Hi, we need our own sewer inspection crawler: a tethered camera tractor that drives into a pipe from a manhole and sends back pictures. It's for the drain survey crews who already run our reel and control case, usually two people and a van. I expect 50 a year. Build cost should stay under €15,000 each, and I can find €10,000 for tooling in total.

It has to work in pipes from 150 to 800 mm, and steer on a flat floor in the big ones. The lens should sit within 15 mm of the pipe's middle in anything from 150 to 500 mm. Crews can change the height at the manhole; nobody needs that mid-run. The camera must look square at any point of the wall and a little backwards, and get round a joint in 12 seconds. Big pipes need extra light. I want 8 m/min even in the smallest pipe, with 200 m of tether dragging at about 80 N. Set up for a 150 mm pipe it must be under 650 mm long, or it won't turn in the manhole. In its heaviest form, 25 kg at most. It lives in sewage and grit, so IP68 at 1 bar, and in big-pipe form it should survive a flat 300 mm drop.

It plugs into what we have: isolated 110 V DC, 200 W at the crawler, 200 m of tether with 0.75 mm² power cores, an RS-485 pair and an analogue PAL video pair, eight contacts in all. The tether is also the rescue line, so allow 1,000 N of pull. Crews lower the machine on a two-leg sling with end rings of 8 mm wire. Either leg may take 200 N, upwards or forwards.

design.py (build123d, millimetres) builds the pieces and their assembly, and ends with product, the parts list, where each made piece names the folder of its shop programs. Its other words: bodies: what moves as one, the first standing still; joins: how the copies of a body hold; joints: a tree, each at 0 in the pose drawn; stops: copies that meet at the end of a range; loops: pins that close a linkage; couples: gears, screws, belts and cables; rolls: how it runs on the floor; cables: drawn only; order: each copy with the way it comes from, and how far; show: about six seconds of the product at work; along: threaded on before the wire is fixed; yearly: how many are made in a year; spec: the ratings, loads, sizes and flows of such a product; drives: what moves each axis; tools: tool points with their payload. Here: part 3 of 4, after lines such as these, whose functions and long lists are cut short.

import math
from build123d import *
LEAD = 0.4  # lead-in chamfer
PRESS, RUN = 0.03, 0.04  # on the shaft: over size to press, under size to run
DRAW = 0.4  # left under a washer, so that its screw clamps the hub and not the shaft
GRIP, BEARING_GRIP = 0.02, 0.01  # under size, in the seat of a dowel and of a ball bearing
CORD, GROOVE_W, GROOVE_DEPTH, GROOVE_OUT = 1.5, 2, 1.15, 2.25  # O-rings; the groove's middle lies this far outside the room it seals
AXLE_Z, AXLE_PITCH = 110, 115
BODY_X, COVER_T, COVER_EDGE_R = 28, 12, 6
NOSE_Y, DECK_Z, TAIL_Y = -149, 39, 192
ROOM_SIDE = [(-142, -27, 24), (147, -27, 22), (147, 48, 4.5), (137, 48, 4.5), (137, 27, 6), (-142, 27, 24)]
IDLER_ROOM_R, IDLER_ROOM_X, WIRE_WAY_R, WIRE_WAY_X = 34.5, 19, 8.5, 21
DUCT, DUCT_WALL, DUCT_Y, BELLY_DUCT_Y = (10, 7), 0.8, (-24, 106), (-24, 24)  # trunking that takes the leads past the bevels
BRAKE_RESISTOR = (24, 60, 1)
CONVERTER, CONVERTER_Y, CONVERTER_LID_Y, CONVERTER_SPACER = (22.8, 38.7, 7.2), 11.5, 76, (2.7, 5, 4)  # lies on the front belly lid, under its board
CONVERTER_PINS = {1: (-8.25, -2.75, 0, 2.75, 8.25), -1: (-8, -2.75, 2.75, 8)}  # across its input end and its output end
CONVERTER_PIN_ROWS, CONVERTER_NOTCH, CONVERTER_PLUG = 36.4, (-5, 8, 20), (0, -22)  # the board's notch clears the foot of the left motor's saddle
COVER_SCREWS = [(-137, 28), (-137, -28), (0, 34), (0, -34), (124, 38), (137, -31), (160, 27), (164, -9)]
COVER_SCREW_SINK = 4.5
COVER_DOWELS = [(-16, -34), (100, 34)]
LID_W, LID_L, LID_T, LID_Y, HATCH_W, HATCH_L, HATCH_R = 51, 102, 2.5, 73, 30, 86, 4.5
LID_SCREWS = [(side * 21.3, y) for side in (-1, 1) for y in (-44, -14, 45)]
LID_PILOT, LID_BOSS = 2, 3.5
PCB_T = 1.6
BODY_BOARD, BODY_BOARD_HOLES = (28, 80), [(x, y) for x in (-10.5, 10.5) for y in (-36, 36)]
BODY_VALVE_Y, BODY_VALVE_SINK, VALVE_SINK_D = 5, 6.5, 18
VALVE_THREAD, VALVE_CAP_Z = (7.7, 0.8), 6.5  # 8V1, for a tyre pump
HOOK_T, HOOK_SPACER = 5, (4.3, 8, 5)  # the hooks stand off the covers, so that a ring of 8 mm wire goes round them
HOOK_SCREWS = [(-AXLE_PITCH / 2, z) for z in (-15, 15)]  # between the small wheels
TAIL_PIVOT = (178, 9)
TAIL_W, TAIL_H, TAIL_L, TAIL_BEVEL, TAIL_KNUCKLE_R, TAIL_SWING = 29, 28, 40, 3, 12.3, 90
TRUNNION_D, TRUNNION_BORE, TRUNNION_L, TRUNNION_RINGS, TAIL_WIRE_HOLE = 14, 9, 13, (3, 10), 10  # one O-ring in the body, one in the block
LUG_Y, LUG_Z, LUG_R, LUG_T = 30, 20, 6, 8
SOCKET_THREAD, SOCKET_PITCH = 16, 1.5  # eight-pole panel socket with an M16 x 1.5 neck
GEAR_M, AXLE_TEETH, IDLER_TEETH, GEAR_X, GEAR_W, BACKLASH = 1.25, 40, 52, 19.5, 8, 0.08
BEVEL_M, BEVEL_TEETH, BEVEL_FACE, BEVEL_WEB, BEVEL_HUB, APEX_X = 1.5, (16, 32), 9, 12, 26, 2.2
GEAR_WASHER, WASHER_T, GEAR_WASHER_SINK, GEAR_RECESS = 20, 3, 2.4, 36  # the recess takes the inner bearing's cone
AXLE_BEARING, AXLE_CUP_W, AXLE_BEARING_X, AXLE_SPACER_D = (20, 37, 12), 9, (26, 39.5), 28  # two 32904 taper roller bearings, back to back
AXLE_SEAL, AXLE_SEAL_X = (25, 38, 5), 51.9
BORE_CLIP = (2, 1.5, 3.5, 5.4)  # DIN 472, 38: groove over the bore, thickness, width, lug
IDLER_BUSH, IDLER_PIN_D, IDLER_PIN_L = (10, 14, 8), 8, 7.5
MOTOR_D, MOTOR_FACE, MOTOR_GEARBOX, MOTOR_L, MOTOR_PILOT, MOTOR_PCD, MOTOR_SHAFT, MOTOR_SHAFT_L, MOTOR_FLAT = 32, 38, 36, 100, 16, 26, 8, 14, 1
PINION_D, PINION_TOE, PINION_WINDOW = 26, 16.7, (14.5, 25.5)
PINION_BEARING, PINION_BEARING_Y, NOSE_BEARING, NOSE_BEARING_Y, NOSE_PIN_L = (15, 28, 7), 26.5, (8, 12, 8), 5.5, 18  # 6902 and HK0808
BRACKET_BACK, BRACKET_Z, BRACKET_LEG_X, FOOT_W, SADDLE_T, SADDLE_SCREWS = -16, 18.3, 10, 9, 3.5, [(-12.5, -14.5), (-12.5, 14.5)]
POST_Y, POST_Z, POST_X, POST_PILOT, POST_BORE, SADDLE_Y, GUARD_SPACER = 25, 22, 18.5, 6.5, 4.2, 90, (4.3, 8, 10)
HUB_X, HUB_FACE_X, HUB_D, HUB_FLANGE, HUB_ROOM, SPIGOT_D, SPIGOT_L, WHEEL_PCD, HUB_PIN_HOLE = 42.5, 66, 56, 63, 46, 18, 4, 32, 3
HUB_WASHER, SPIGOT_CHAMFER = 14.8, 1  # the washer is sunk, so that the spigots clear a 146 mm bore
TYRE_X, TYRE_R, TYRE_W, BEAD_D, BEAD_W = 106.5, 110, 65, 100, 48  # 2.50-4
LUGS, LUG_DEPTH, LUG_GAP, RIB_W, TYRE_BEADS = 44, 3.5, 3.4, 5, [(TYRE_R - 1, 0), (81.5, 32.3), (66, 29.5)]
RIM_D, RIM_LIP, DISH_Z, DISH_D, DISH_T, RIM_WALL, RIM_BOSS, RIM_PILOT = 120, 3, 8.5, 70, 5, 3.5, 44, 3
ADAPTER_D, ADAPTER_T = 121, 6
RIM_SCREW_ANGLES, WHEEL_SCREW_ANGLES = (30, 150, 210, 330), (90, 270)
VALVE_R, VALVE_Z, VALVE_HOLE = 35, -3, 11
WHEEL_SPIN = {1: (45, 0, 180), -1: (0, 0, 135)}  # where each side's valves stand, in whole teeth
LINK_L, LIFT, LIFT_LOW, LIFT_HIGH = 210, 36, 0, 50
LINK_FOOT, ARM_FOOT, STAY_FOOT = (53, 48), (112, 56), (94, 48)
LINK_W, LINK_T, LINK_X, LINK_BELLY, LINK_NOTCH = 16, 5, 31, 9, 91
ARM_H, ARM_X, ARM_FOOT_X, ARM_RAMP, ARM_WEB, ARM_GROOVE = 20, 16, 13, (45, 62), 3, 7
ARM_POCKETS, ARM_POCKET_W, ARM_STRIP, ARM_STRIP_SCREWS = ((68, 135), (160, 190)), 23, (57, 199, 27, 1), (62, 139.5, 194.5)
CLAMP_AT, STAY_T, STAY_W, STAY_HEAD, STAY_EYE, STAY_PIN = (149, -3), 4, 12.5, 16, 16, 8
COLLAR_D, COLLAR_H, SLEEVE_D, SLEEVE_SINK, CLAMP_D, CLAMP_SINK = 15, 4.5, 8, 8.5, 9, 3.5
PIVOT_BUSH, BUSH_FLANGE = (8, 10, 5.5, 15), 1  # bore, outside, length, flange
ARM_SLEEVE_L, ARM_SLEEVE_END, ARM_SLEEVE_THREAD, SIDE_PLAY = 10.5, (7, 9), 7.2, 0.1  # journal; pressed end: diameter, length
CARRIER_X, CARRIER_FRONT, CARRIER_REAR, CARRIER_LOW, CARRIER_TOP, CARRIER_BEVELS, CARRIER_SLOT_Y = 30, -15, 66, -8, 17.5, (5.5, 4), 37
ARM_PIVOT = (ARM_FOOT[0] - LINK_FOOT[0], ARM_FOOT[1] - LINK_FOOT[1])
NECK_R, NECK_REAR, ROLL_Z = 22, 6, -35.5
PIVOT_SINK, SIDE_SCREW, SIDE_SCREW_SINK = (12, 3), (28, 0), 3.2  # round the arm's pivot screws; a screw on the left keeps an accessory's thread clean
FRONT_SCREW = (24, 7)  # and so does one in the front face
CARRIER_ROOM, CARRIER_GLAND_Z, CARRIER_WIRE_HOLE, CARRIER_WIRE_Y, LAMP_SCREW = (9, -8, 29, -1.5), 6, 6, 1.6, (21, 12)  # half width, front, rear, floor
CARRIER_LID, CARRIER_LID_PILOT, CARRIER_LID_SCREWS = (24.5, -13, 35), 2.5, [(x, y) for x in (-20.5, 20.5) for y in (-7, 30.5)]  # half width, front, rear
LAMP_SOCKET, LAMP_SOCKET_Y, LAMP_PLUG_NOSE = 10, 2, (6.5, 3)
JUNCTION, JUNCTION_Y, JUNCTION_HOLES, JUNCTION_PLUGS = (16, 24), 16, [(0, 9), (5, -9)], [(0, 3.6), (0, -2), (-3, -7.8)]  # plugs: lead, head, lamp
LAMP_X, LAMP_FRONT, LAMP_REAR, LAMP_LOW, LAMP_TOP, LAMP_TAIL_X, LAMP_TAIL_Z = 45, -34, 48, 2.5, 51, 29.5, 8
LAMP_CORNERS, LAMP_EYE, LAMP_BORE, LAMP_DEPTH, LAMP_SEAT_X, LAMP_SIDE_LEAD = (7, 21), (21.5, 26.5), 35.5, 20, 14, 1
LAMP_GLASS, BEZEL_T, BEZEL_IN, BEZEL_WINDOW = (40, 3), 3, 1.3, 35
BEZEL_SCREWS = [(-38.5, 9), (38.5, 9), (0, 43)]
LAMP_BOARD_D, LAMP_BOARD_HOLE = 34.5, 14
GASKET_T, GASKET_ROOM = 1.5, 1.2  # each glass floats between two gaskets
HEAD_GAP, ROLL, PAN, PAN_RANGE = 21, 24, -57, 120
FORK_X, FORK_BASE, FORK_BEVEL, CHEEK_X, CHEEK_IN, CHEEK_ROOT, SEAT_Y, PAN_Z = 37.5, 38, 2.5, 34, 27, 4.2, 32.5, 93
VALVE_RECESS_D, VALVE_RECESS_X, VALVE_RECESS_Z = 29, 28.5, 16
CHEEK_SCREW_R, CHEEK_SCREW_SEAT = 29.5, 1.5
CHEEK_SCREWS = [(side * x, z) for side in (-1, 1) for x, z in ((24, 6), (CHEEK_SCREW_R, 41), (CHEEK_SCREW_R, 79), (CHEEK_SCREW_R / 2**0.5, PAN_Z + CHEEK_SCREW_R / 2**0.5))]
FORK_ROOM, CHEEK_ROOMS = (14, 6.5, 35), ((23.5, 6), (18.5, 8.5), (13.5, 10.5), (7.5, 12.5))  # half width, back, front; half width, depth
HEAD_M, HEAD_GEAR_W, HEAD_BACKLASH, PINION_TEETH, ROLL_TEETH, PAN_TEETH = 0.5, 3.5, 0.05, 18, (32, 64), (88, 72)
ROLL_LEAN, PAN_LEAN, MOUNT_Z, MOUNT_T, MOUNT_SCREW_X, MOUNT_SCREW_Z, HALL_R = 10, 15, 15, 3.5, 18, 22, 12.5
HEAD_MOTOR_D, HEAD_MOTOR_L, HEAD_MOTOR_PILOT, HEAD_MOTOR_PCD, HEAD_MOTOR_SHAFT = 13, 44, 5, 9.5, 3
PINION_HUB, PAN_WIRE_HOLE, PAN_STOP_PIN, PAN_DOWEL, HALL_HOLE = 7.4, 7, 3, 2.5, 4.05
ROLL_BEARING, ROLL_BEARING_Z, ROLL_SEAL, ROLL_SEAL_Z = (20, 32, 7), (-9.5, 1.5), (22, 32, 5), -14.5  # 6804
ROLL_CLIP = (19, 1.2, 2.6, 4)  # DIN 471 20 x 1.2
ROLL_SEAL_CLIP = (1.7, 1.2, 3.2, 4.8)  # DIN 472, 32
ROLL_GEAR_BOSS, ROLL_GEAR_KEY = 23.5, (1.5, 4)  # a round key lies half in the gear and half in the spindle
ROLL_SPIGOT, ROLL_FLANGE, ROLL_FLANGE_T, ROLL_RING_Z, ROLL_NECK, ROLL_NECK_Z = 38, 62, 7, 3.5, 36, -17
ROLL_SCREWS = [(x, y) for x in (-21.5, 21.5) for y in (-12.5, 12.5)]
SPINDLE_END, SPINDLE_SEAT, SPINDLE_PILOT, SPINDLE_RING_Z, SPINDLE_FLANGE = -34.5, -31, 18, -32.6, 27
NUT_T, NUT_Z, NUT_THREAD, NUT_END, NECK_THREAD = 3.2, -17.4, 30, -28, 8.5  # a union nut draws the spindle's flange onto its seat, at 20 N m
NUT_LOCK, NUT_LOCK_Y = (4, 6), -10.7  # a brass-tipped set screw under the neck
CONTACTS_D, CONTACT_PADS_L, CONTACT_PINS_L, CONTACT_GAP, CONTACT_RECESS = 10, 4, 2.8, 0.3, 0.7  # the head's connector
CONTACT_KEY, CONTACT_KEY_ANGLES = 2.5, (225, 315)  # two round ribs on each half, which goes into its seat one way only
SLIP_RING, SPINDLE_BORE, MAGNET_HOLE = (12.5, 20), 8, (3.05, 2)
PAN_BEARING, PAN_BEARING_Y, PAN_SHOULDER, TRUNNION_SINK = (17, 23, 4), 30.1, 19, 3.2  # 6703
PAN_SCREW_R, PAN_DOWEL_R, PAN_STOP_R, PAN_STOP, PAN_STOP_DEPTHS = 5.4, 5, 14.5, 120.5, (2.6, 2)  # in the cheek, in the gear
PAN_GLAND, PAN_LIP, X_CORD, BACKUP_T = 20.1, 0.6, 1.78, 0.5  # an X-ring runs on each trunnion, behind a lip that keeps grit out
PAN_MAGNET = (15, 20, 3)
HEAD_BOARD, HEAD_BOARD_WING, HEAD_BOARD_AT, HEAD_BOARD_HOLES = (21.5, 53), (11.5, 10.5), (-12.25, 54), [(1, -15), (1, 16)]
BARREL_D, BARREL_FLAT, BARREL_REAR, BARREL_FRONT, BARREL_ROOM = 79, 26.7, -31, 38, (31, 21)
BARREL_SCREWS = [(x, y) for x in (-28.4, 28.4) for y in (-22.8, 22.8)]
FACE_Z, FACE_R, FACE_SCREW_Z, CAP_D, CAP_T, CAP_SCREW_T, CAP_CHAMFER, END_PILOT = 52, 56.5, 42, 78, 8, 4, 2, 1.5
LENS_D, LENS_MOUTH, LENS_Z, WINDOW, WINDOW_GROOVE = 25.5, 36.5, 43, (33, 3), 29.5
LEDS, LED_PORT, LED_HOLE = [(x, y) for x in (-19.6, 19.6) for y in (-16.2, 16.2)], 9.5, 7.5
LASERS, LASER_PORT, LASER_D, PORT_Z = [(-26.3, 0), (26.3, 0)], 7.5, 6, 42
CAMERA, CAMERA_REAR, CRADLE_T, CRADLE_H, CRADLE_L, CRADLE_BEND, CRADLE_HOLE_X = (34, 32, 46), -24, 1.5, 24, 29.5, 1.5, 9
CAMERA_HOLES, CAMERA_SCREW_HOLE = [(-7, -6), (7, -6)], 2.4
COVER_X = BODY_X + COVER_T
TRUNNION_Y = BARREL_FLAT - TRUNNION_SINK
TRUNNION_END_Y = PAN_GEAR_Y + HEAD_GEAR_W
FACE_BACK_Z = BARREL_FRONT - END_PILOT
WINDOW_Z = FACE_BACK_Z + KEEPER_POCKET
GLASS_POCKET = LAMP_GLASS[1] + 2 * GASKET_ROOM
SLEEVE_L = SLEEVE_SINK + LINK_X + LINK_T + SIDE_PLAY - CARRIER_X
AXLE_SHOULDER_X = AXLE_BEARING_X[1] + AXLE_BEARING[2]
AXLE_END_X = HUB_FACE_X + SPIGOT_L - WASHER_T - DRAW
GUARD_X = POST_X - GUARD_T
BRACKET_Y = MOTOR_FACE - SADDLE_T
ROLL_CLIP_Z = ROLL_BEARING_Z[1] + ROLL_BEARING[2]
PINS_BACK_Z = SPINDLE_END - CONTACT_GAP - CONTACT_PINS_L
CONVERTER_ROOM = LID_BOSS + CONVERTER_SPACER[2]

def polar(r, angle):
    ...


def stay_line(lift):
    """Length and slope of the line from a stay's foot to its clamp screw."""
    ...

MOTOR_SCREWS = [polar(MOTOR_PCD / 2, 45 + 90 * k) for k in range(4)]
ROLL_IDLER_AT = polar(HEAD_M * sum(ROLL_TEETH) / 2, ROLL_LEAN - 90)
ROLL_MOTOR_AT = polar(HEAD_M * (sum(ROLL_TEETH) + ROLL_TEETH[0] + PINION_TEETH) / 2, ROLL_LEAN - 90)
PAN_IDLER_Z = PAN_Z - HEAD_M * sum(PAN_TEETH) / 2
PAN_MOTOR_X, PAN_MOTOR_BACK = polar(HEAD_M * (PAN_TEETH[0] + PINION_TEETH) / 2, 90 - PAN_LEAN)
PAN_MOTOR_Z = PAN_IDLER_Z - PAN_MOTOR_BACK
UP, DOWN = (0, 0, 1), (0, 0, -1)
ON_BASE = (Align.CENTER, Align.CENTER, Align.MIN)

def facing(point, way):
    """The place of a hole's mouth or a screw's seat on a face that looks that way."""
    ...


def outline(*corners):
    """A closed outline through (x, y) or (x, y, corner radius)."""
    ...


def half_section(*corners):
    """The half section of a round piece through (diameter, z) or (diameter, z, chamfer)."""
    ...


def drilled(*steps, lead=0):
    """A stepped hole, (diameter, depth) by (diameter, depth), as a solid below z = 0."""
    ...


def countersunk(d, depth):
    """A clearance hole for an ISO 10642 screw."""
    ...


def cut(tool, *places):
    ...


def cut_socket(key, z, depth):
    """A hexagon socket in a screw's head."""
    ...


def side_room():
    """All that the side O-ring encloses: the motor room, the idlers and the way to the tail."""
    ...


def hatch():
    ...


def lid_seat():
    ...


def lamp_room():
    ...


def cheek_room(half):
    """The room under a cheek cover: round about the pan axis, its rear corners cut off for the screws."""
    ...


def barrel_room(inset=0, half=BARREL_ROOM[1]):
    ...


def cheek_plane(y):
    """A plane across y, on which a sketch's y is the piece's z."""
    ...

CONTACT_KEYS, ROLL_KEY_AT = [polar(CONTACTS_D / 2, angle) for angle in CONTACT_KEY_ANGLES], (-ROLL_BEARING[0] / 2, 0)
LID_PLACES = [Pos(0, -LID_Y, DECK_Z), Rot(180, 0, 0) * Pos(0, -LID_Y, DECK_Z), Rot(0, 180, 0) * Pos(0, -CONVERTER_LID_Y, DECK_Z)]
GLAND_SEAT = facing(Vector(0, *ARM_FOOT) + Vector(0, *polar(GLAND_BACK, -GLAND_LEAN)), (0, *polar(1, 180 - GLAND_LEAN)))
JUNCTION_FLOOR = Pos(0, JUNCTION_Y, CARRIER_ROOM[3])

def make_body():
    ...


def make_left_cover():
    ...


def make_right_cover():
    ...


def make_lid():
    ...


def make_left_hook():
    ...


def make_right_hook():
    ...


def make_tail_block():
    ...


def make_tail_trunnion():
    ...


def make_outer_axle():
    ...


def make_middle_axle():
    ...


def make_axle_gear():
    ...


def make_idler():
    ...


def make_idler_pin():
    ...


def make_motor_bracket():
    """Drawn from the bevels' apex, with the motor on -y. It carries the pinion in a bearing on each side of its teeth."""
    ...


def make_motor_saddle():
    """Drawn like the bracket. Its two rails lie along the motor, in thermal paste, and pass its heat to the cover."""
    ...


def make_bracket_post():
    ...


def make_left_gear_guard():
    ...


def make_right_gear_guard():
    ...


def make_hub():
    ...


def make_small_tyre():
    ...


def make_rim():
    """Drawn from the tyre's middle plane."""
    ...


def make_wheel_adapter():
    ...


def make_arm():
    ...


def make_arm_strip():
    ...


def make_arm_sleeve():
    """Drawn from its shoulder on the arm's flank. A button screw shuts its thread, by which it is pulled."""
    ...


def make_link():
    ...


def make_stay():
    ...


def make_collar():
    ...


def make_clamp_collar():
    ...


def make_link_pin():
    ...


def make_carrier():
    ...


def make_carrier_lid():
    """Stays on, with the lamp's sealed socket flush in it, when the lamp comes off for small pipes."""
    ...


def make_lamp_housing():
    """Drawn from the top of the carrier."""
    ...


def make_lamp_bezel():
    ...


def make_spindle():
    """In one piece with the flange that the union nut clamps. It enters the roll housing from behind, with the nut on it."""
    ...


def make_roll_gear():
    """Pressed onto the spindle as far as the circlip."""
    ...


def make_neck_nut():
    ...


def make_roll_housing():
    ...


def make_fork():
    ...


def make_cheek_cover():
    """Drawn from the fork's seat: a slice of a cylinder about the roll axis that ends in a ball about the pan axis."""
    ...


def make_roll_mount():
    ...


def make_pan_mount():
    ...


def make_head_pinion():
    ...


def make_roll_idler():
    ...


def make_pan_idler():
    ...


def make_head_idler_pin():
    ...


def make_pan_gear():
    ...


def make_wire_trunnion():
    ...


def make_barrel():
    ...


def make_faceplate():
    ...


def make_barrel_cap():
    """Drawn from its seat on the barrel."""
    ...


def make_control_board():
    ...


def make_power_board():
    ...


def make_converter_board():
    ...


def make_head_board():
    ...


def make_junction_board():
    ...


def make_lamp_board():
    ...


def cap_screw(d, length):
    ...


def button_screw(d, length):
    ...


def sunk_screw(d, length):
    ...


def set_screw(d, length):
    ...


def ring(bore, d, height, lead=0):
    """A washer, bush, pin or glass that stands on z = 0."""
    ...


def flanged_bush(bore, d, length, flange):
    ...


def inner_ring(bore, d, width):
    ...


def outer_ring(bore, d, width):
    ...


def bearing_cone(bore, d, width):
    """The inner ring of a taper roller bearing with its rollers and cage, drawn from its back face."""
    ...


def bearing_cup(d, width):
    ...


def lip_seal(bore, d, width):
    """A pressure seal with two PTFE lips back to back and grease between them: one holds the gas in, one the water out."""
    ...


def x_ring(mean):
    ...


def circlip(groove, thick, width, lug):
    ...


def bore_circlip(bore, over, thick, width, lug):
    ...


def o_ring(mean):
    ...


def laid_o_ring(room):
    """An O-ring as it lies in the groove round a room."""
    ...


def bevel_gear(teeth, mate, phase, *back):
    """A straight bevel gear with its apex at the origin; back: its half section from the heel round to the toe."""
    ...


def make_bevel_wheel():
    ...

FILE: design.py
def make_bevel_pinion():
    hub, back, floor, bore = PINION_BEARING[0] + BEARING_GRIP, BRACKET_Y - 0.3, NOSE_BEARING_Y + NOSE_PIN_L, MOTOR_SHAFT + 0.05
    with BuildPart() as pinion:
        add(bevel_gear(*BEVEL_TEETH, 0, (hub + 3, PINION_BEARING_Y), (hub, PINION_BEARING_Y), (hub, back, LEAD), (bore, back), (bore, floor), (NOSE_BEARING[0] - GRIP, floor), (NOSE_BEARING[0] - GRIP, PINION_TOE)))
        Cylinder(PINION_D / 2, 2 * MOTOR_FACE, mode=Mode.INTERSECT)
        with Locations((MOTOR_SHAFT / 2 - MOTOR_FLAT + 0.03, 0, floor)):
            Box(MOTOR_FLAT, 5.6, back - floor, align=(Align.MIN, Align.CENTER, Align.MIN))  # the motor's shaft floats in the bore and passes only torque, by its flat
    return pinion.part


def gear_motor(d, gearbox, length, pilot, shaft, screws, thread, depth):
    """A planetary gear motor with its encoder, behind z = 0."""
    with BuildPart() as motor:
        revolve(half_section((0, -length), (0.88 * d, -length, 0.03 * d), (0.88 * d, 7 - length), (d, 7 - length, 0.03 * d), (d, -gearbox - 0.5), (d - 0.8, -gearbox - 0.5), (d - 0.8, -gearbox), (d, -gearbox),
                             (d, 0, 0.3), (pilot, 0), (pilot, 1.5), (shaft + 0.1, 1.5), (shaft + 0.1, -5), (0, -5)), Axis.Z)
        cut(drilled((thread, depth)), *screws)
    return motor.part


def motor_shaft(d, length, flat):
    with BuildPart() as shaft:
        revolve(half_section((0, -4.9), (d, -4.9), (d, length, 0.3), (0, length)), Axis.Z)
        with Locations((d / 2 - flat, 0, 3.5)):
            Box(d, d, length, align=(Align.MIN, Align.CENTER, Align.MIN), mode=Mode.SUBTRACT)
    return shaft.part


HEAD_MOTOR_SCREWS = [(k * HEAD_MOTOR_PCD / 2, 0) for k in (-1, 1)]


def tyre_section(inset, foot):
    """The section of the 2.50-4 tyre, inset from its outside, down to the radius foot."""
    half, bead, lip = TYRE_W / 2 - inset, BEAD_W / 2 - inset, ADAPTER_D / 2 + 0.3 + inset
    shoulder, wall = (TYRE_R - 5 - 0.85 * inset, 22 - 0.5 * inset), (89.5, half - 1.2)
    with BuildSketch(Plane.XZ) as section:
        with BuildLine():
            ThreePointArc((shoulder[0], -shoulder[1]), (TYRE_R - 0.5 - inset, 0), shoulder)
            for side in (-1, 1):
                ThreePointArc((shoulder[0], side * shoulder[1]), (98.5 - 0.55 * inset, side * (half - 4.4 + 0.15 * inset)), (wall[0], side * wall[1]))
                ThreePointArc((wall[0], side * wall[1]), (77, side * half), (lip, side * (bead + 2.5)))
            Polyline(*[(r, side * z) for side in (-1, 1) for r, z in [(lip, bead + 2.5), (lip, bead), (foot, bead)][::-side]])
        make_face()
    return section.sketch


def make_tyre():
    """Cross-lug tread: zigzag grooves from the centre rib down the wall, and a sipe in the shoulder of each lug."""
    zigzag = [(RIB_W / 2, 0, 0.8), (8, -1.2, 0.9), (14, 1.2, 1), (21, -0.8, 1.35), (26, 0, 1.3), (TYRE_W / 2 + 1, 0, 0.8)]  # across, round, share of the width
    with BuildPart() as groove:
        extrude(Plane.YZ.offset(83) * outline(*[(y + side * wide * LUG_GAP / 2, z) for side in (-1, 1) for z, y, wide in zigzag[::-side]]), 30, dir=(1, 0, 0))
        floor = outline((TYRE_R - LUG_DEPTH, 0), (TYRE_R - LUG_DEPTH - 1.2, 11), (101.3, 20), (95.5, 25.6), (88, 29.4), (84, TYRE_W / 2), (84, 40), (120, 40), (120, 0))
        extrude(Plane.XZ * floor, 5, both=True, mode=Mode.INTERSECT)
    with BuildPart() as sipe:
        extrude(Plane.XZ * outline((103.5, 25), (100.5, 23), (95.5, 26.6), (88, 29.8), (85, TYRE_W / 2), (103.5, TYRE_W / 2)), 1.3, both=True)
    with BuildPart() as tyre:
        revolve(tyre_section(0, BEAD_D / 2), Axis.Z)
        revolve(tyre_section(6, BEAD_D / 2 - 1), Axis.Z, mode=Mode.SUBTRACT)
        for r, z in TYRE_BEADS:
            with BuildSketch(Plane.XZ):
                with Locations(*{(r, z), (r, -z)}):
                    Rectangle(1.4, 1.4, rotation=45)
            revolve(axis=Axis.Z)
        for tool, phase in ((groove.part, 0.125), (sipe.part, 0.625)):
            cut(tool, *[Rot(0, 0, (k + phase + flip / 2) * 360 / LUGS) * Rot(180 * flip, 0, 0) for k in range(LUGS) for flip in (0, 1)])
    return tyre.part


def make_inner_tube():
    with BuildPart() as tube:
        revolve(tyre_section(6, BEAD_D / 2), Axis.Z)
        revolve(tyre_section(7.2, BEAD_D / 2 + 1.2), Axis.Z, mode=Mode.SUBTRACT)
    return tube.part


def make_tyre_valve():
    with BuildPart() as valve:
        with BuildLine(Plane.XZ) as stem:
            FilletPolyline((BEAD_D / 2 - 0.1, VALVE_Z), (VALVE_R, VALVE_Z), (VALVE_R, 30), radius=5)
        with BuildSketch(Plane(origin=stem.line @ 0, z_dir=stem.line % 0)):
            Circle(3.2)
        sweep()
    return valve.part


def make_tyre_valve_cap():
    with BuildPart() as cap:
        revolve(half_section((6.4, 0), (10, 0, 0.5), (10, 11), (8.5, 12), (8.5, 14.5, 1.2), (0, 14.5), (0, 9), (6.4, 9)), Axis.Z)
        cut(drilled((1.2, 9)), *[(*polar(5.1, 45 * k), 12) for k in range(8)])
    return cap.part


def hex_fitting(across, height, *section):
    """A turned fitting with a hexagon that stands on z = 0."""
    with BuildPart() as fitting:
        with BuildSketch():
            RegularPolygon(across / 2, 6, major_radius=False)
            Circle(section[0][0] / 2 + 0.5, mode=Mode.SUBTRACT)
        extrude(amount=height)
        revolve(half_section(*section), Axis.Z)
    return fitting.part


def make_fill_valve():
    return hex_fitting(11, 3, (3, -5), (8, -5, 0.5), (8, 0), (9, 0), (9, 3), (VALVE_THREAD[0], 3), (VALVE_THREAD[0], 12, LEAD), (3, 12))

def make_fill_valve_cap():
    with BuildPart() as cap:
        revolve(half_section((VALVE_THREAD[0], 0), (9.8, 0, 0.3), (9.8, 6.5), (8, 8, 0.8), (0, 8.5), (0, 5.5), (VALVE_THREAD[0], 5.5)), Axis.Z)
        cut(drilled((0.8, 5.5)), *[(*polar(5, 18 * k), 7) for k in range(20)])
    return cap.part


def make_gland():
    return hex_fitting(11, 3, (5.2, -5), (8, -5, 0.5), (8, 0), (10, 0), (10, 3), (10.5, 3), (10.5, 10.5, 1.5), (5.2, 10.5))


def make_socket():
    """The crawler has the pins, so that the tether's live end has covered contacts."""
    with BuildPart() as socket:
        add(hex_fitting(20, 3, (12, -10), (SOCKET_THREAD, -10, 0.8), (SOCKET_THREAD, 0), (17, 0), (17, 3), (15, 3), (15, 8, 0.5), (12, 8), (12, -1), (0, -1), (0, -8), (12, -8)))
        with Locations((0, 0, -1), *[(*polar(2.9, 360 / 7 * k), -1) for k in range(7)]):
            Cylinder(0.5, 7, align=ON_BASE)
    return socket.part


def sunk_washer(d):
    with BuildPart() as washer:
        revolve(half_section((0, 0), (d, 0), (d, WASHER_T, 0.3), (0, WASHER_T)), Axis.Z)
        cut(countersunk(5, WASHER_T), (0, 0, WASHER_T))
    return washer.part


def duct(start, end, *gas_holes):
    wide, high = DUCT
    with BuildPart() as trunking:
        with BuildSketch(cheek_plane(end)):
            with Locations((0, -ROOM_SIDE[0][1] - high / 2)):
                RectangleRounded(wide, high, 0.5)
                Rectangle(wide - 2 * DUCT_WALL, high - 2 * DUCT_WALL, mode=Mode.SUBTRACT)
        extrude(amount=end - start)
        for y in gas_holes:
            cut(drilled((6, 2)), (0, y, -ROOM_SIDE[0][1]))  # lets the fill valve's gas through
    return trunking.part


def make_brake_resistor():
    with BuildPart() as plate:
        Box(*BRAKE_RESISTOR, align=ON_BASE)
    return plate.part


def make_converter():
    """Drawn from its cooled face, with its pins as far as the board."""
    with BuildPart() as module:
        Box(*CONVERTER, align=ON_BASE)
        with Locations(*[(x, end * CONVERTER_PIN_ROWS / 2, CONVERTER[2]) for end, row in CONVERTER_PINS.items() for x in row]):
            Cylinder(1, CONVERTER_ROOM - CONVERTER[2], align=ON_BASE)
    return module.part


def contact_insert(length):
    with BuildPart() as insert:
        add(ring(0, CONTACTS_D, length, 0.2))
        with Locations(*CONTACT_KEYS):
            Cylinder(CONTACT_KEY / 2, length, align=ON_BASE)
    return insert.part


def make_contact_pins():
    """The fixed half of the head's connector, with its sprung pins pressed in as far as the pads."""
    with BuildPart() as half:
        add(contact_insert(CONTACT_PINS_L))
        with Locations((0, 0, CONTACT_PINS_L)), PolarLocations(3.3, 8, 22.5):
            Cylinder(0.5, CONTACT_GAP + CONTACT_RECESS, align=ON_BASE)
    return half.part


def make_lamp_socket():
    """Drawn from its face."""
    (nose, depth), flange = LAMP_PLUG_NOSE, -LAMP_LOW - CARRIER_LID_PILOT
    with BuildPart() as socket:
        revolve(half_section((0, flange - 1), (LAMP_SOCKET + 2, flange - 1), (LAMP_SOCKET + 2, flange), (LAMP_SOCKET, flange), (LAMP_SOCKET, 0, 0.3), (nose, 0, 0.3), (nose, -depth), (0, -depth)), Axis.Z)
    return socket.part


def make_lamp_plug():
    nose, depth = LAMP_PLUG_NOSE
    with BuildPart() as plug:
        revolve(half_section((0, -depth), (nose + PRESS, -depth, 0.3), (nose + PRESS, 0), (8.5, 0), (8.5, 9, 1.5), (0, 9)), Axis.Z)
    return plug.part


def make_led_lens():
    """A collimator that stands on the board, over its LED."""
    d, height = LED_HOLE - 0.1, PORT_Z - FACE_BACK_Z - 0.05
    with BuildPart() as lens:
        revolve(half_section((5.4, 0), (6.2, 0), (d, height - 1.5), (d, height), (0, height), (0, 2.8), (5.4, 2.8, 0.8)), Axis.Z)
    return lens.part


def make_shackle():
    with BuildPart() as bow:
        with BuildLine():
            Line((-7, 3), (-7, 17))
            ThreePointArc((-7, 17), (0, 24), (7, 17))
            Line((7, 17), (7, 3))
        with BuildSketch(Plane(origin=(-7, 3, 0), z_dir=(0, 1, 0))):
            Circle(2.3)
        sweep()
        with Locations((-7, 0, 0), (7, 0, 0)):
            Cylinder(5, 5, rotation=(0, 90, 0))
        Cylinder(2.5, 20, rotation=(0, 90, 0), mode=Mode.SUBTRACT)
    return bow.part


def make_shackle_pin():
    with BuildPart() as pin:
        revolve(half_section((0, -9.5), (5, -9.5, 0.5), (5, 9.5), (8, 9.5), (8, 11.8, 0.5), (0, 11.8)), Axis.Z)
        cut_socket(3, 11.8, 1.8)
    return pin.part


def make_slip_ring():
    with BuildPart() as stator:
        revolve(half_section((0, -SLIP_RING[1]), (SLIP_RING[0], -SLIP_RING[1], LEAD), (SLIP_RING[0], 0), (5.6, 0), (5.6, -10), (0, -10)), Axis.Z)
    return stator.part


def make_slip_ring_rotor():
    with BuildPart() as rotor:
        revolve(half_section((0, -9.9), (5.5, -9.9), (5.5, 4.5), (0, 4.5)), Axis.Z)
        with Locations((-4.05, 0, 0.5), (4.05, 0, 0.5)):
            Box(4, 6, 4, align=ON_BASE, mode=Mode.SUBTRACT)
    return rotor.part


def make_zoom_camera():
    """A zoom block, drawn from its rear face."""
    front = WINDOW_Z - 0.3 - CAMERA_REAR
    steps = [corner for k, d in enumerate((23, 19, 15, 11)) for corner in ((d, front - 1.2 * k), (d - 1, front - 1.2 * (k + 1)))]
    with BuildPart() as camera:
        Box(*CAMERA, align=ON_BASE)
        chamfer(camera.edges().filter_by(Axis.Z), 2)
        revolve(half_section((0, CAMERA[2]), (26, CAMERA[2]), (26, front), *steps, (6, front - 3.8), (0, front - 3.4)), Axis.Z)
        cut(drilled((2, 4)), *[facing((side * CAMERA[0] / 2, y, z - CAMERA_REAR), (side, 0, 0)) for side in (-1, 1) for y, z in CAMERA_HOLES])
    return camera.part


# ---------------------------------------------------------------- Places


def meshing(angle, teeth, toward, mate):
    """Where a tooth of the mate stands, if a tooth of the first gear stands at angle and the mate lies in the direction toward."""
    return toward + 180 - 180 / mate - (angle - toward) * teeth / mate


def lever(foot, angle):
    """x runs up the lever from its foot, z across the crawler to its right."""
    return CHASSIS * Location(Plane(origin=(0, *foot), x_dir=(0, *polar(1, 180 - angle)), z_dir=(-1, 0, 0)))


def outward(frame, side, y, z):
    """z runs out of one side of the crawler from its centre plane."""
    return frame * Pos(0, y, z) * Rot(0, 0, 90 - 90 * side) * Location(Plane.YZ)


def at(z):
    return Pos(0, 0, z)


FLIP = Rot(180, 0, 0)
SIDES = (1, -1)  # left, right
CHASSIS = at(AXLE_Z)
AXLES = [outward(CHASSIS, side, k * AXLE_PITCH, 0) * Rot(0, 0, WHEEL_SPIN[side][k + 1]) for side in SIDES for k in (-1, 0, 1)]
OUTER_AXLES, MIDDLE_AXLES = [AXLES[k] for k in (0, 2, 3, 5)], [AXLES[k] for k in (1, 4)]
IDLERS = [outward(CHASSIS, side, k * AXLE_PITCH / 2, 0) * Rot(0, 0, 180 / IDLER_TEETH) for side in SIDES for k in (-1, 1)]
APEXES = [CHASSIS * Rot(0, 0, 90 - 90 * side) * Pos(APEX_X, 0, 0) for side in SIDES]
MOTORS = [apex * Pos(0, -MOTOR_FACE, 0) * Rot(-90, 0, 0) for apex in APEXES]
PINIONS = [apex * Rot(90, 0, 0) for apex in APEXES]
POSTS, SADDLE_FEET, GUARD_FEET = ([outward(CHASSIS, side, side * y, k * POST_Z) for side in SIDES for k in (-1, 1)] for y in (-POST_Y, -SADDLE_Y, SADDLE_Y))
HOOK_FEET = [outward(CHASSIS, side, *spot) * at(COVER_X) for side in SIDES for spot in HOOK_SCREWS]
GEAR_WASHERS = [place * at(APEX_X + BEVEL_WEB if place in MIDDLE_AXLES else GEAR_X + GEAR_WASHER_SINK) * FLIP for place in AXLES]
HUB_WASHERS = [place * at(AXLE_END_X + DRAW) for place in AXLES]
LIDS = [CHASSIS * place for place in LID_PLACES]
BODY_BOARDS = [lid * at(-LID_T - LID_PILOT - LID_BOSS) * FLIP for lid in LIDS[:2]]
CONVERTER_PCB = LIDS[2] * at(-LID_T - LID_PILOT - CONVERTER_ROOM) * FLIP
BEARING_BACKS = [at(AXLE_BEARING_X[0]), at(AXLE_SHOULDER_X) * FLIP]
TAIL = CHASSIS * Pos(0, *TAIL_PIVOT)
SHACKLE = TAIL * Pos(0, LUG_Y, LUG_Z)
ARM, LINK, STAY = lever(ARM_FOOT, LIFT), lever(LINK_FOOT, LIFT), lever(STAY_FOOT, stay_line(LIFT)[1])
CARRIER = Pos((LINK * Pos(LINK_L, 0, 0)).position)
CLAMP = Pos((ARM * Pos(*CLAMP_AT)).position)
ARM_PIVOTS = [outward(frame, side, *pivot) * at(x) for frame, pivot, x in ((CHASSIS, ARM_FOOT, ARM_FOOT_X), (CARRIER, ARM_PIVOT, ARM_X)) for side in SIDES]
LINK_PIVOTS = [outward(frame, side, *pivot) for frame, pivot in ((CHASSIS, LINK_FOOT), (CARRIER, (0, 0))) for side in SIDES]
COLLARS = [pivot * at(CARRIER_X - SLEEVE_SINK + SLEEVE_L) for pivot in LINK_PIVOTS[2:]]
CLAMP_COLLARS = [outward(CLAMP, side, 0, 0) * at(ARM_X + STAY_T) for side in SIDES]
JUNCTION_PCB = CARRIER * JUNCTION_FLOOR * at(1)
LAMP = CARRIER * at(CARRIER_TOP)
LAMP_CONNECTOR = LAMP * Pos(0, LAMP_SOCKET_Y, LAMP_LOW)
BEZEL = LAMP * Pos(0, LAMP_FRONT, 0) * Rot(90, 0, 0)
LAMP_EYES = [BEZEL * Pos(side * LAMP_EYE[0], LAMP_EYE[1]) for side in SIDES]
NECK = CARRIER * Pos(0, CARRIER_FRONT - HEAD_GAP, ROLL_Z) * Rot(90, 0, 0)
HEAD = NECK * Rot(0, 0, ROLL)
CAM = HEAD * at(PAN_Z) * Rot(0, PAN, 0)
UPPER, LOWER = Rot(-90, 0, 0), Rot(0, 0, 180) * Rot(-90, 0, 0)  # z runs up, or down, the pan axis
SEATS = [HEAD * turn * Pos(0, SEAT_Y, 0) for turn in (Rot(0, 0, 0), Rot(0, 0, 180))]
TRUNNIONS = [CAM * UPPER, CAM * LOWER]
ROLL_MOUNT, PAN_MOUNT = HEAD * at(MOUNT_Z), HEAD * Pos(0, SEAT_Y, PAN_MOTOR_Z) * UPPER
HEAD_MOTOR_SEATS = [ROLL_MOUNT * Pos(*ROLL_MOTOR_AT) * FLIP, PAN_MOUNT * Pos(PAN_MOTOR_X, 0)]
HEAD_PINS = [ROLL_MOUNT * Pos(*ROLL_IDLER_AT) * FLIP, HEAD * Pos(0, SEAT_Y, PAN_IDLER_Z) * UPPER]
IDLER_TURNS = [meshing(ROLL, ROLL_TEETH[1], 90 - ROLL_LEAN, ROLL_TEETH[0]), meshing(PAN, PAN_TEETH[1], 90, PAN_TEETH[0])]
PINION_TURNS = [meshing(IDLER_TURNS[0], ROLL_TEETH[0], 90 - ROLL_LEAN, PINION_TEETH), meshing(IDLER_TURNS[1], PAN_TEETH[0], 90 - PAN_LEAN, PINION_TEETH)]
HEAD_SHAFTS = [seat * Rot(0, 0, turn) for seat, turn in zip(HEAD_MOTOR_SEATS, PINION_TURNS)]
HEAD_PCB = HEAD * Pos(HEAD_BOARD_AT[0], -SEAT_Y - 1, HEAD_BOARD_AT[1]) * Rot(90, 0, 0)
FACE_BACK = CAM * at(FACE_BACK_Z)
CRADLE = CAM * at(BARREL_REAR + END_PILOT)
FILL_VALVES = [CHASSIS * Pos(0, BODY_VALVE_Y, DECK_Z - BODY_VALVE_SINK), HEAD * facing((-VALVE_RECESS_X, 0, VALVE_RECESS_Z), (-1, 0, 0))]

if __name__ == "__main__":
    outer_axle, middle_axle, axle_gear, idler, idler_pin = make_outer_axle(), make_middle_axle(), make_axle_gear(), make_idler(), make_idler_pin()
    hub, small_tyre, rim, adapter, tyre, tube = make_hub(), make_small_tyre(), make_rim(), make_wheel_adapter(), make_tyre(), make_inner_tube()
    tyre_valve, valve_cap, bevel_wheel, bevel_pinion, bracket, post = make_tyre_valve(), make_tyre_valve_cap(), make_bevel_wheel(), make_bevel_pinion(), make_motor_bracket(), make_bracket_post()
    lid, link, stay, link_collar, clamp_collar, link_pin, cheek_cover = make_lid(), make_link(), make_stay(), make_collar(), make_clamp_collar(), make_link_pin(), make_cheek_cover()
    saddle, led_lens, fill_valve_cap = make_motor_saddle(), make_led_lens(), make_fill_valve_cap()
    axle_spacer, converter_spacer = ring(AXLE_BEARING[0] + 0.1, AXLE_SPACER_D, AXLE_BEARING_X[1] - AXLE_BEARING_X[0] - AXLE_BEARING[2]), ring(*CONVERTER_SPACER, 0.2)
    tail_trunnion, gland, fill_valve, head_pinion, head_pin, lamp_board = make_tail_trunnion(), make_gland(), make_fill_valve(), make_head_pinion(), make_head_idler_pin(), make_lamp_board()
    motor, shaft = gear_motor(MOTOR_D, MOTOR_GEARBOX, MOTOR_L, MOTOR_PILOT, MOTOR_SHAFT, MOTOR_SCREWS, 3, 5), motor_shaft(MOTOR_SHAFT, MOTOR_SHAFT_L, MOTOR_FLAT)
    head_motor, head_shaft = gear_motor(HEAD_MOTOR_D, 19, HEAD_MOTOR_L, HEAD_MOTOR_PILOT, HEAD_MOTOR_SHAFT, HEAD_MOTOR_SCREWS, 1.6, 3), motor_shaft(HEAD_MOTOR_SHAFT, 11, 0.5)
    axle_inner, axle_outer, axle_seal, axle_clip = bearing_cone(*AXLE_BEARING), bearing_cup(*AXLE_BEARING[1:]), lip_seal(*AXLE_SEAL), bore_circlip(AXLE_SEAL[1], *BORE_CLIP)
    roll_inner, roll_outer, pan_inner, pan_outer = inner_ring(*ROLL_BEARING), outer_ring(*ROLL_BEARING), inner_ring(*PAN_BEARING), outer_ring(*PAN_BEARING)
    idler_bush, pivot_bush, arm_sleeve = ring(*IDLER_BUSH, 0.3), flanged_bush(*PIVOT_BUSH), make_arm_sleeve()
    pinion_inner, pinion_outer, nose_bearing, nose_pin = inner_ring(*PINION_BEARING), outer_ring(*PINION_BEARING), ring(NOSE_BEARING[0] + RUN, *NOSE_BEARING[1:], 0.4), ring(0, NOSE_BEARING[0], NOSE_PIN_L, 0.6)
    gear_washer, hub_washer, board_spacer, hook_spacer, guard_spacer = sunk_washer(GEAR_WASHER), sunk_washer(HUB_WASHER), ring(2.2, 5, 1), ring(*HOOK_SPACER, 0.2), ring(*GUARD_SPACER, 0.2)
    dowel, stay_pin, pan_dowel = ring(0, 4, 12, LEAD), ring(0, STAY_PIN, 14, LEAD), ring(0, PAN_DOWEL, 8, 0.2)
    side_ring, lid_ring, cheek_ring, barrel_ring = laid_o_ring(side_room()), laid_o_ring(hatch()), laid_o_ring(cheek_room(CHEEK_ROOMS[0][0])), laid_o_ring(barrel_room())
    tail_ring, trunnion_ring, gasket = o_ring(TRUNNION_D - 1), o_ring(PAN_BEARING[0] - 1), ring(LAMP_BORE, LAMP_GLASS[0], GASKET_T)
    pan_seal, pan_backup = x_ring((PAN_BEARING[0] + PAN_GLAND) / 2), ring(PAN_BEARING[0] + BEARING_GRIP, PAN_GLAND - 0.1, BACKUP_T)
    lamp_glass, led_glass, laser_glass, laser = ring(0, *LAMP_GLASS, 0.2), ring(0, LED_PORT - 0.1, 2), ring(0, LASER_PORT - 0.1, 2), ring(0, LASER_D, 14, 0.3)
    m16x4, m2x4, m2x5, m2x6, m2x8, m2x20 = cap_screw(1.6, 4), cap_screw(2, 4), cap_screw(2, 5), cap_screw(2, 6), cap_screw(2, 8), cap_screw(2, 20)
    m25x6, m25x10, m3x6, m3x10, m4x16, m4x25 = cap_screw(2.5, 6), cap_screw(2.5, 10), cap_screw(3, 6), cap_screw(3, 10), cap_screw(4, 16), cap_screw(4, 25)
    m4x30, m5x55, strip_screw, bezel_screw, pivot_screw, grub_m2 = cap_screw(4, 30), cap_screw(5, 55), button_screw(2.5, 6), button_screw(5, 10), button_screw(5, 6), set_screw(2, 2.5)
    sunk_m2, sunk_m3, sunk_m4, sunk_m5x12, sunk_m5x16, sunk_m5x25, sunk_m6 = (sunk_screw(*size) for size in ((2, 6), (3, 8), (4, 16), (5, 12), (5, 16), (5, 25), (6, 20)))
    in_groove, gear_seat, hook_x, across = at(-GROOVE_DEPTH / 2), at(GEAR_X), COVER_X + HOOK_SPACER[2] + HOOK_T / 2, Location(Plane.YZ)
    assembly = Compound(children=[
        CHASSIS * make_body(),  # Body-1
        CHASSIS * Pos(BODY_X, 0, 0) * make_left_cover(),  # Left cover-1
        CHASSIS * Pos(-BODY_X, 0, 0) * make_right_cover(),  # Right cover-1
        *[CHASSIS * Pos(side * (BODY_X - GROOVE_DEPTH / 2), 0, 0) * across * side_ring for side in SIDES],  # Side O-ring
        *[outward(CHASSIS, side, *spot) * at(COVER_X - COVER_SCREW_SINK) * m4x16 for side in SIDES for spot in COVER_SCREWS],  # Cover screw
        *[outward(CHASSIS, side, *spot) * at(BODY_X - 6) * dowel for side in SIDES for spot in COVER_DOWELS],  # Cover dowel
        *[place * hook_spacer for place in HOOK_FEET],  # Hook spacer
        CHASSIS * Pos(hook_x, 0, 0) * across * make_left_hook(),  # Left hook-1
        CHASSIS * Pos(-hook_x, 0, 0) * across * make_right_hook(),  # Right hook-1
        *[place * at(HOOK_SPACER[2] + HOOK_T) * sunk_m4 for place in HOOK_FEET],  # Hook screw
        CHASSIS * duct(*DUCT_Y, BODY_VALVE_Y),  # Cable duct-1
        CHASSIS * FLIP * duct(*BELLY_DUCT_Y),  # Belly duct-1
        *[place * lid for place in LIDS],  # Lid
        *[place * at(-LID_T) * in_groove * lid_ring for place in LIDS],  # Lid O-ring
        *[place * Pos(*spot) * sunk_m3 for place in LIDS for spot in LID_SCREWS],  # Lid screw
        BODY_BOARDS[0] * make_control_board(),  # Control board-1
        BODY_BOARDS[1] * make_power_board(),  # Power board-1
        BODY_BOARDS[1] * at(-LID_BOSS) * make_brake_resistor(),  # Brake resistor-1
        *[place * Pos(*spot, PCB_T) * m25x6 for place in BODY_BOARDS for spot in BODY_BOARD_HOLES],  # Board screw
        CONVERTER_PCB * Pos(0, CONVERTER_Y, -CONVERTER_ROOM) * make_converter(),  # Tether converter-1
        CONVERTER_PCB * make_converter_board(),  # Converter board-1
        *[CONVERTER_PCB * Pos(*spot, -CONVERTER_SPACER[2]) * converter_spacer for spot in BODY_BOARD_HOLES],  # Converter board spacer
        *[CONVERTER_PCB * Pos(*spot, PCB_T) * m25x10 for spot in BODY_BOARD_HOLES],  # Converter board screw
        *[place * fill_valve for place in FILL_VALVES],  # Fill valve
        *[place * at(VALVE_CAP_Z) * fill_valve_cap for place in FILL_VALVES],  # Fill valve cap
        CHASSIS * GLAND_SEAT * gland,  # Gland-1
        TAIL * make_tail_block(),  # Tail block-1
        *[outward(TAIL, side, 0, 0) * at(WIRE_WAY_X) * tail_trunnion for side in SIDES],  # Tail trunnion
        *[outward(TAIL, side, 0, 0) * at(WIRE_WAY_X - depth) * tail_ring for side in SIDES for depth in TRUNNION_RINGS],  # Tail O-ring
        TAIL * facing((0, TAIL_L, 0), (0, 1, 0)) * make_socket(),  # Tether socket-1
        SHACKLE * make_shackle(),  # Shackle-1
        SHACKLE * across * make_shackle_pin(),  # Shackle pin-1
        *[place * back * axle_outer for place in AXLES for back in BEARING_BACKS],  # Axle bearing outer
        *[place * back * axle_inner for place in AXLES for back in BEARING_BACKS],  # Axle bearing inner
        *[place * at(AXLE_BEARING_X[0] + AXLE_BEARING[2]) * axle_spacer for place in AXLES],  # Axle spacer
        *[place * at(AXLE_SEAL_X) * axle_seal for place in AXLES],  # Axle seal
        *[place * at(AXLE_SEAL_X + AXLE_SEAL[2]) * axle_clip for place in AXLES],  # Axle seal circlip
        *[place * outer_axle for place in OUTER_AXLES],  # Outer axle
        *[place * middle_axle for place in MIDDLE_AXLES],  # Middle axle
        *[place * gear_seat * axle_gear for place in AXLES],  # Axle gear
        *[place * gear_washer for place in GEAR_WASHERS],  # Gear washer
        *[place * at(WASHER_T) * sunk_m5x12 for place in GEAR_WASHERS],  # Gear screw
        *[place * gear_seat * idler for place in IDLERS],  # Idler
        *[place * at(GEAR_X + 0.3) * idler_bush for place in IDLERS],  # Idler bush
        *[place * at(BODY_X) * idler_pin for place in IDLERS],  # Idler pin
        *[place * at(APEX_X) * bevel_wheel for place in MIDDLE_AXLES],  # Bevel wheel
        *[place * bevel_pinion for place in PINIONS],  # Bevel pinion
        *[place * at(PINION_BEARING_Y) * pinion_outer for place in PINIONS],  # Pinion bearing outer
        *[place * at(PINION_BEARING_Y) * pinion_inner for place in PINIONS],  # Pinion bearing inner
        *[place * at(NOSE_BEARING_Y) * nose_pin for place in PINIONS],  # Pinion pin
        *[place * at(NOSE_BEARING_Y) * nose_bearing for place in PINIONS],  # Needle bearing
        *[place * motor for place in MOTORS],  # Drive motor
        *[place * shaft for place in MOTORS],  # Drive motor shaft
        *[place * Pos(*spot, SADDLE_T) * sunk_m3 for place in MOTORS for spot in MOTOR_SCREWS],  # Drive motor screw
        *[place * bracket for place in APEXES],  # Motor bracket
        *[place * saddle for place in APEXES],  # Motor saddle
        *[place * facing((x, -MOTOR_FACE, z), (0, -1, 0)) * m3x10 for place in APEXES for x, z in SADDLE_SCREWS],  # Saddle screw
        *[place * at(POST_X) * post for place in POSTS],  # Bracket post
        *[place * at(POST_X) * guard_spacer for place in SADDLE_FEET + GUARD_FEET],  # Guard spacer
        CHASSIS * Pos(GUARD_X, 0, 0) * across * make_left_gear_guard(),  # Left gear guard-1
        CHASSIS * Pos(-GUARD_X, 0, 0) * across * make_right_gear_guard(),  # Right gear guard-1
        *[place * at(GUARD_X) * FLIP * m4x16 for place in GUARD_FEET],  # Guard screw
        *[place * at(BRACKET_LEG_X) * FLIP * m4x25 for place in POSTS + SADDLE_FEET],  # Bracket screw
        *[place * at(HUB_X) * hub for place in AXLES],  # Hub
        *[place * at(HUB_X) * small_tyre for place in AXLES],  # Small tyre
        *[place * hub_washer for place in HUB_WASHERS],  # Hub washer
        *[place * at(WASHER_T) * sunk_m5x12 for place in HUB_WASHERS],  # Hub screw
        *[place * at(HUB_FACE_X) * adapter for place in OUTER_AXLES],  # Wheel adapter
        *[place * at(TYRE_X) * rim for place in OUTER_AXLES],  # Rim
        *[place * at(TYRE_X) * tyre for place in OUTER_AXLES],  # Tyre
        *[place * at(TYRE_X) * tube for place in OUTER_AXLES],  # Inner tube
        *[place * at(TYRE_X) * tyre_valve for place in OUTER_AXLES],  # Tyre valve
        *[place * Pos(VALVE_R, 0, TYRE_X + 21) * valve_cap for place in OUTER_AXLES],  # Valve cap
        *[place * Pos(*polar(WHEEL_PCD / 2, angle), HUB_FACE_X) * FLIP * sunk_m5x16 for place in OUTER_AXLES for angle in RIM_SCREW_ANGLES],  # Rim screw
        *[place * Pos(*polar(WHEEL_PCD / 2, angle), TYRE_X + DISH_Z) * m5x55 for place in OUTER_AXLES for angle in WHEEL_SCREW_ANGLES],  # Wheel screw
        ARM * make_arm(),  # Arm-1
        ARM * Pos(0, -ARM_H / 2, 0) * Rot(90, 0, 0) * make_arm_strip(),  # Arm strip-1
        *[ARM * facing((s, -ARM_H / 2 - ARM_STRIP[3], side * 9.5), (0, -1, 0)) * strip_screw for s in ARM_STRIP_SCREWS for side in SIDES],  # Strip screw
        *[place * at(SIDE_PLAY) * pivot_bush for place in ARM_PIVOTS],  # Arm bush
        *[place * arm_sleeve for place in ARM_PIVOTS],  # Arm sleeve
        *[place * at(ARM_SLEEVE_L) * pivot_screw for place in ARM_PIVOTS],  # Arm pivot screw
        *[LINK * at(-side * (LINK_X + LINK_T / 2)) * link for side in SIDES],  # Link
        *[place * at(LINK_X - BUSH_FLANGE) * pivot_bush for place in LINK_PIVOTS],  # Link bush
        *[place * at(BODY_X) * link_pin for place in LINK_PIVOTS[:2]],  # Link pin
        *[STAY * at(-side * (ARM_X + STAY_T / 2)) * stay for side in SIDES],  # Stay
        *[outward(CHASSIS, side, *STAY_FOOT) * at(BODY_X - 0.2) * FLIP * stay_pin for side in SIDES],  # Stay pin
        *[place * link_collar for place in COLLARS],  # Collar

        *[place * at(COLLAR_H) * sunk_m5x25 for place in COLLARS],  # Collar screw
        *[place * clamp_collar for place in CLAMP_COLLARS],  # Clamp collar
        *[place * at(COLLAR_H) * sunk_m6 for place in CLAMP_COLLARS],  # Clamp screw
        CARRIER * make_carrier(),  # Carrier-1
        CARRIER * facing((0, CARRIER_SLOT_Y, CARRIER_GLAND_Z), (0, 1, 0)) * gland,  # Gland-2
        outward(CARRIER, 1, *SIDE_SCREW) * at(CARRIER_X - SIDE_SCREW_SINK) * m3x6,  # Blanking screw-1
        CARRIER * facing((FRONT_SCREW[0], CARRIER_FRONT + SIDE_SCREW_SINK, FRONT_SCREW[1]), (0, -1, 0)) * m3x6,  # Blanking screw-2
        JUNCTION_PCB * make_junction_board(),  # Junction board-1
        *[JUNCTION_PCB * Pos(*spot, -1) * board_spacer for spot in JUNCTION_HOLES],  # Junction board spacer
        *[JUNCTION_PCB * Pos(*spot, PCB_T) * m2x5 for spot in JUNCTION_HOLES],  # Junction board screw
        LAMP * in_groove * laid_o_ring(lid_seat()),  # Carrier O-ring-1
        LAMP * make_carrier_lid(),  # Carrier lid-1
        *[LAMP * Pos(*spot, LAMP_LOW) * sunk_m3 for spot in CARRIER_LID_SCREWS],  # Carrier lid screw
        LAMP_CONNECTOR * make_lamp_socket(),  # Lamp socket-1
        LAMP_CONNECTOR * make_lamp_plug(),  # Lamp plug-1
        LAMP * make_lamp_housing(),  # Lamp housing-1
        LAMP * at(LAMP_LOW + GROOVE_DEPTH / 2) * laid_o_ring(lamp_room()),  # Lamp O-ring-1
        *[CARRIER * Pos(side * LAMP_SCREW[0], LAMP_SCREW[1], CARRIER_LOW + 4.5) * FLIP * m4x30 for side in SIDES],  # Lamp screw
        *[place * at(-LAMP_DEPTH - PCB_T) * lamp_board for place in LAMP_EYES],  # Lamp board
        *[place * Pos(side * LAMP_BOARD_HOLE, 0, -LAMP_DEPTH) * m2x5 for place in LAMP_EYES for side in SIDES],  # Lamp board screw
        *[place * at(-depth - (GASKET_T - GASKET_ROOM) / 2) * gasket for depth in (GLASS_POCKET, GASKET_ROOM) for place in LAMP_EYES],  # Glass gasket
        *[place * at(GASKET_ROOM - GLASS_POCKET) * lamp_glass for place in LAMP_EYES],  # Lamp glass
        BEZEL * make_lamp_bezel(),  # Lamp bezel-1
        *[BEZEL * Pos(*spot, BEZEL_T) * bezel_screw for spot in BEZEL_SCREWS],  # Bezel screw
        NECK * make_spindle(),  # Spindle-1
        NECK * at(SPINDLE_RING_Z) * o_ring(SPINDLE_PILOT - 1),  # Spindle O-ring-1
        NECK * make_neck_nut(),  # Neck nut-1
        CARRIER * facing((0, NUT_LOCK_Y, ROLL_Z - NUT_THREAD / 2 - NUT_LOCK[1]), DOWN) * set_screw(*NUT_LOCK),  # Neck nut lock-1
        NECK * make_roll_gear(),  # Roll gear-1
        NECK * Pos(*ROLL_KEY_AT, ROLL_CLIP_Z + ROLL_CLIP[1]) * ring(0, *ROLL_GEAR_KEY, 0.15),  # Roll gear key-1
        NECK * at(SPINDLE_END + CONTACT_RECESS) * contact_insert(CONTACT_PADS_L),  # Head contact pads-1
        NECK * at(PINS_BACK_Z) * make_contact_pins(),  # Head contact pins-1
        NECK * at(ROLL_CLIP_Z) * circlip(*ROLL_CLIP),  # Spindle circlip-1
        NECK * Pos(HALL_R, 0, MOUNT_Z - 3) * ring(0, 3, 2, 0.15),  # Home magnet-1
        NECK * at(MOUNT_Z - 1) * make_slip_ring(),  # Slip ring-1
        HEAD * at(MOUNT_Z - 1) * make_slip_ring_rotor(),  # Slip ring rotor-1
        *[NECK * at(z) * roll_inner for z in ROLL_BEARING_Z],  # Roll bearing inner
        *[HEAD * at(z) * roll_outer for z in ROLL_BEARING_Z],  # Roll bearing outer
        HEAD * at(ROLL_SEAL_Z) * lip_seal(*ROLL_SEAL),  # Roll seal-1
        HEAD * at(ROLL_SEAL_Z - ROLL_SEAL_CLIP[1]) * bore_circlip(ROLL_SEAL[1], *ROLL_SEAL_CLIP),  # Roll seal circlip-1
        HEAD * make_roll_housing(),  # Roll housing-1
        HEAD * at(ROLL_RING_Z) * o_ring(ROLL_SPIGOT - 1),  # Roll O-ring-1
        *[HEAD * Pos(*spot, 3.2 - ROLL_FLANGE_T) * FLIP * m3x10 for spot in ROLL_SCREWS],  # Roll housing screw
        HEAD * make_fork(),  # Fork-1
        *[place * cheek_cover for place in SEATS],  # Cheek cover
        *[place * Pos(0, -GROOVE_DEPTH / 2, 0) * Rot(90, 0, 0) * cheek_ring for place in SEATS],  # Cheek O-ring
        *[place * Pos(x, CHEEK_SCREW_SEAT, z) * UPPER * m25x6 for place in SEATS for x, z in CHEEK_SCREWS],  # Cheek screw
        ROLL_MOUNT * make_roll_mount(),  # Roll mount-1
        PAN_MOUNT * make_pan_mount(),  # Pan mount-1
        *[HEAD * facing((side * MOUNT_SCREW_X, -SEAT_Y - 3.3, MOUNT_SCREW_Z), (0, -1, 0)) * m2x8 for side in SIDES],  # Mount screw
        *[PAN_MOUNT * Pos(side * MOUNT_SCREW_X, 0) * m2x8 for side in SIDES],  # Mount screw
        ROLL_MOUNT * Pos(0, -HALL_R) * ring(0, 4, 4, 0.3),  # Home switch-1
        *[place * at(-MOUNT_T) * head_motor for place in HEAD_MOTOR_SEATS],  # Head motor
        *[place * at(-MOUNT_T) * head_shaft for place in HEAD_SHAFTS],  # Head motor shaft
        *[place * Pos(*spot, -1.7) * m16x4 for place in HEAD_MOTOR_SEATS for spot in HEAD_MOTOR_SCREWS],  # Head motor screw
        *[place * at(1) * head_pinion for place in HEAD_SHAFTS],  # Head pinion
        *[place * facing((3.5, 0, 1 + 1.5 * HEAD_GEAR_W), (1, 0, 0)) * grub_m2 for place in HEAD_SHAFTS],  # Pinion set screw
        *[place * head_pin for place in HEAD_PINS],  # Head idler pin
        HEAD_PINS[0] * Rot(0, 0, IDLER_TURNS[0]) * at(1) * make_roll_idler(),  # Roll idler-1
        HEAD_PINS[1] * Rot(0, 0, IDLER_TURNS[1]) * at(1) * make_pan_idler(),  # Pan idler-1
        HEAD * Pos(0, SEAT_Y - PAN_STOP_DEPTHS[0], PAN_Z + PAN_STOP_R) * UPPER * ring(0, PAN_STOP_PIN, 6, 0.3),  # Pan stop pin-1
        HEAD_PCB * make_head_board(),  # Head board-1
        *[HEAD_PCB * Pos(*spot, -1) * board_spacer for spot in HEAD_BOARD_HOLES],  # Head board spacer
        *[HEAD_PCB * Pos(*spot, PCB_T) * m2x5 for spot in HEAD_BOARD_HOLES],  # Head board screw
        *[place * at(PAN_BEARING_Y) * pan_outer for place in TRUNNIONS],  # Pan bearing outer
        *[place * at(PAN_BEARING_Y) * pan_inner for place in TRUNNIONS],  # Pan bearing inner
        *[place * at((CHEEK_IN + PAN_LIP + PAN_BEARING_Y - BACKUP_T) / 2) * pan_seal for place in TRUNNIONS],  # Pan seal
        *[place * at(PAN_BEARING_Y - BACKUP_T) * pan_backup for place in TRUNNIONS],  # Pan back-up ring
        *[place * at(TRUNNION_Y + GROOVE_W / 2) * trunnion_ring for place in TRUNNIONS],  # Trunnion O-ring
        TRUNNIONS[0] * at(TRUNNION_Y) * make_pan_gear(),  # Pan gear-1
        *[TRUNNIONS[0] * Pos(0, side * PAN_DOWEL_R, TRUNNION_Y - 4) * pan_dowel for side in SIDES],  # Pan dowel
        TRUNNIONS[1] * at(TRUNNION_Y) * make_wire_trunnion(),  # Wire trunnion-1
        TRUNNIONS[1] * at(TRUNNION_END_Y - PAN_MAGNET[2]) * ring(*PAN_MAGNET, 0.2),  # Pan magnet-1
        *[place * Pos(side * PAN_SCREW_R, 0, TRUNNION_END_Y) * m2x20 for place in TRUNNIONS for side in SIDES],  # Trunnion screw
        CAM * make_barrel(),  # Barrel-1
        *[CAM * at(z) * barrel_ring for z in (BARREL_FRONT - GROOVE_DEPTH / 2, BARREL_REAR + GROOVE_DEPTH / 2)],  # Barrel O-ring
        CAM * make_faceplate(),  # Faceplate-1
        CAM * at(BARREL_REAR) * make_barrel_cap(),  # Barrel cap-1
        *[CAM * Pos(*spot, FACE_SCREW_Z) * m25x10 for spot in BARREL_SCREWS],  # Barrel screw
        *[CAM * Pos(*spot, BARREL_REAR - CAP_SCREW_T) * FLIP * m25x10 for spot in BARREL_SCREWS],  # Barrel screw
        CAM * at(WINDOW_Z) * ring(0, *WINDOW, 0.2),  # Lens window-1
        CAM * at(WINDOW_Z + WINDOW[1] + GROOVE_DEPTH / 2) * o_ring(WINDOW_GROOVE),  # Window O-ring-1
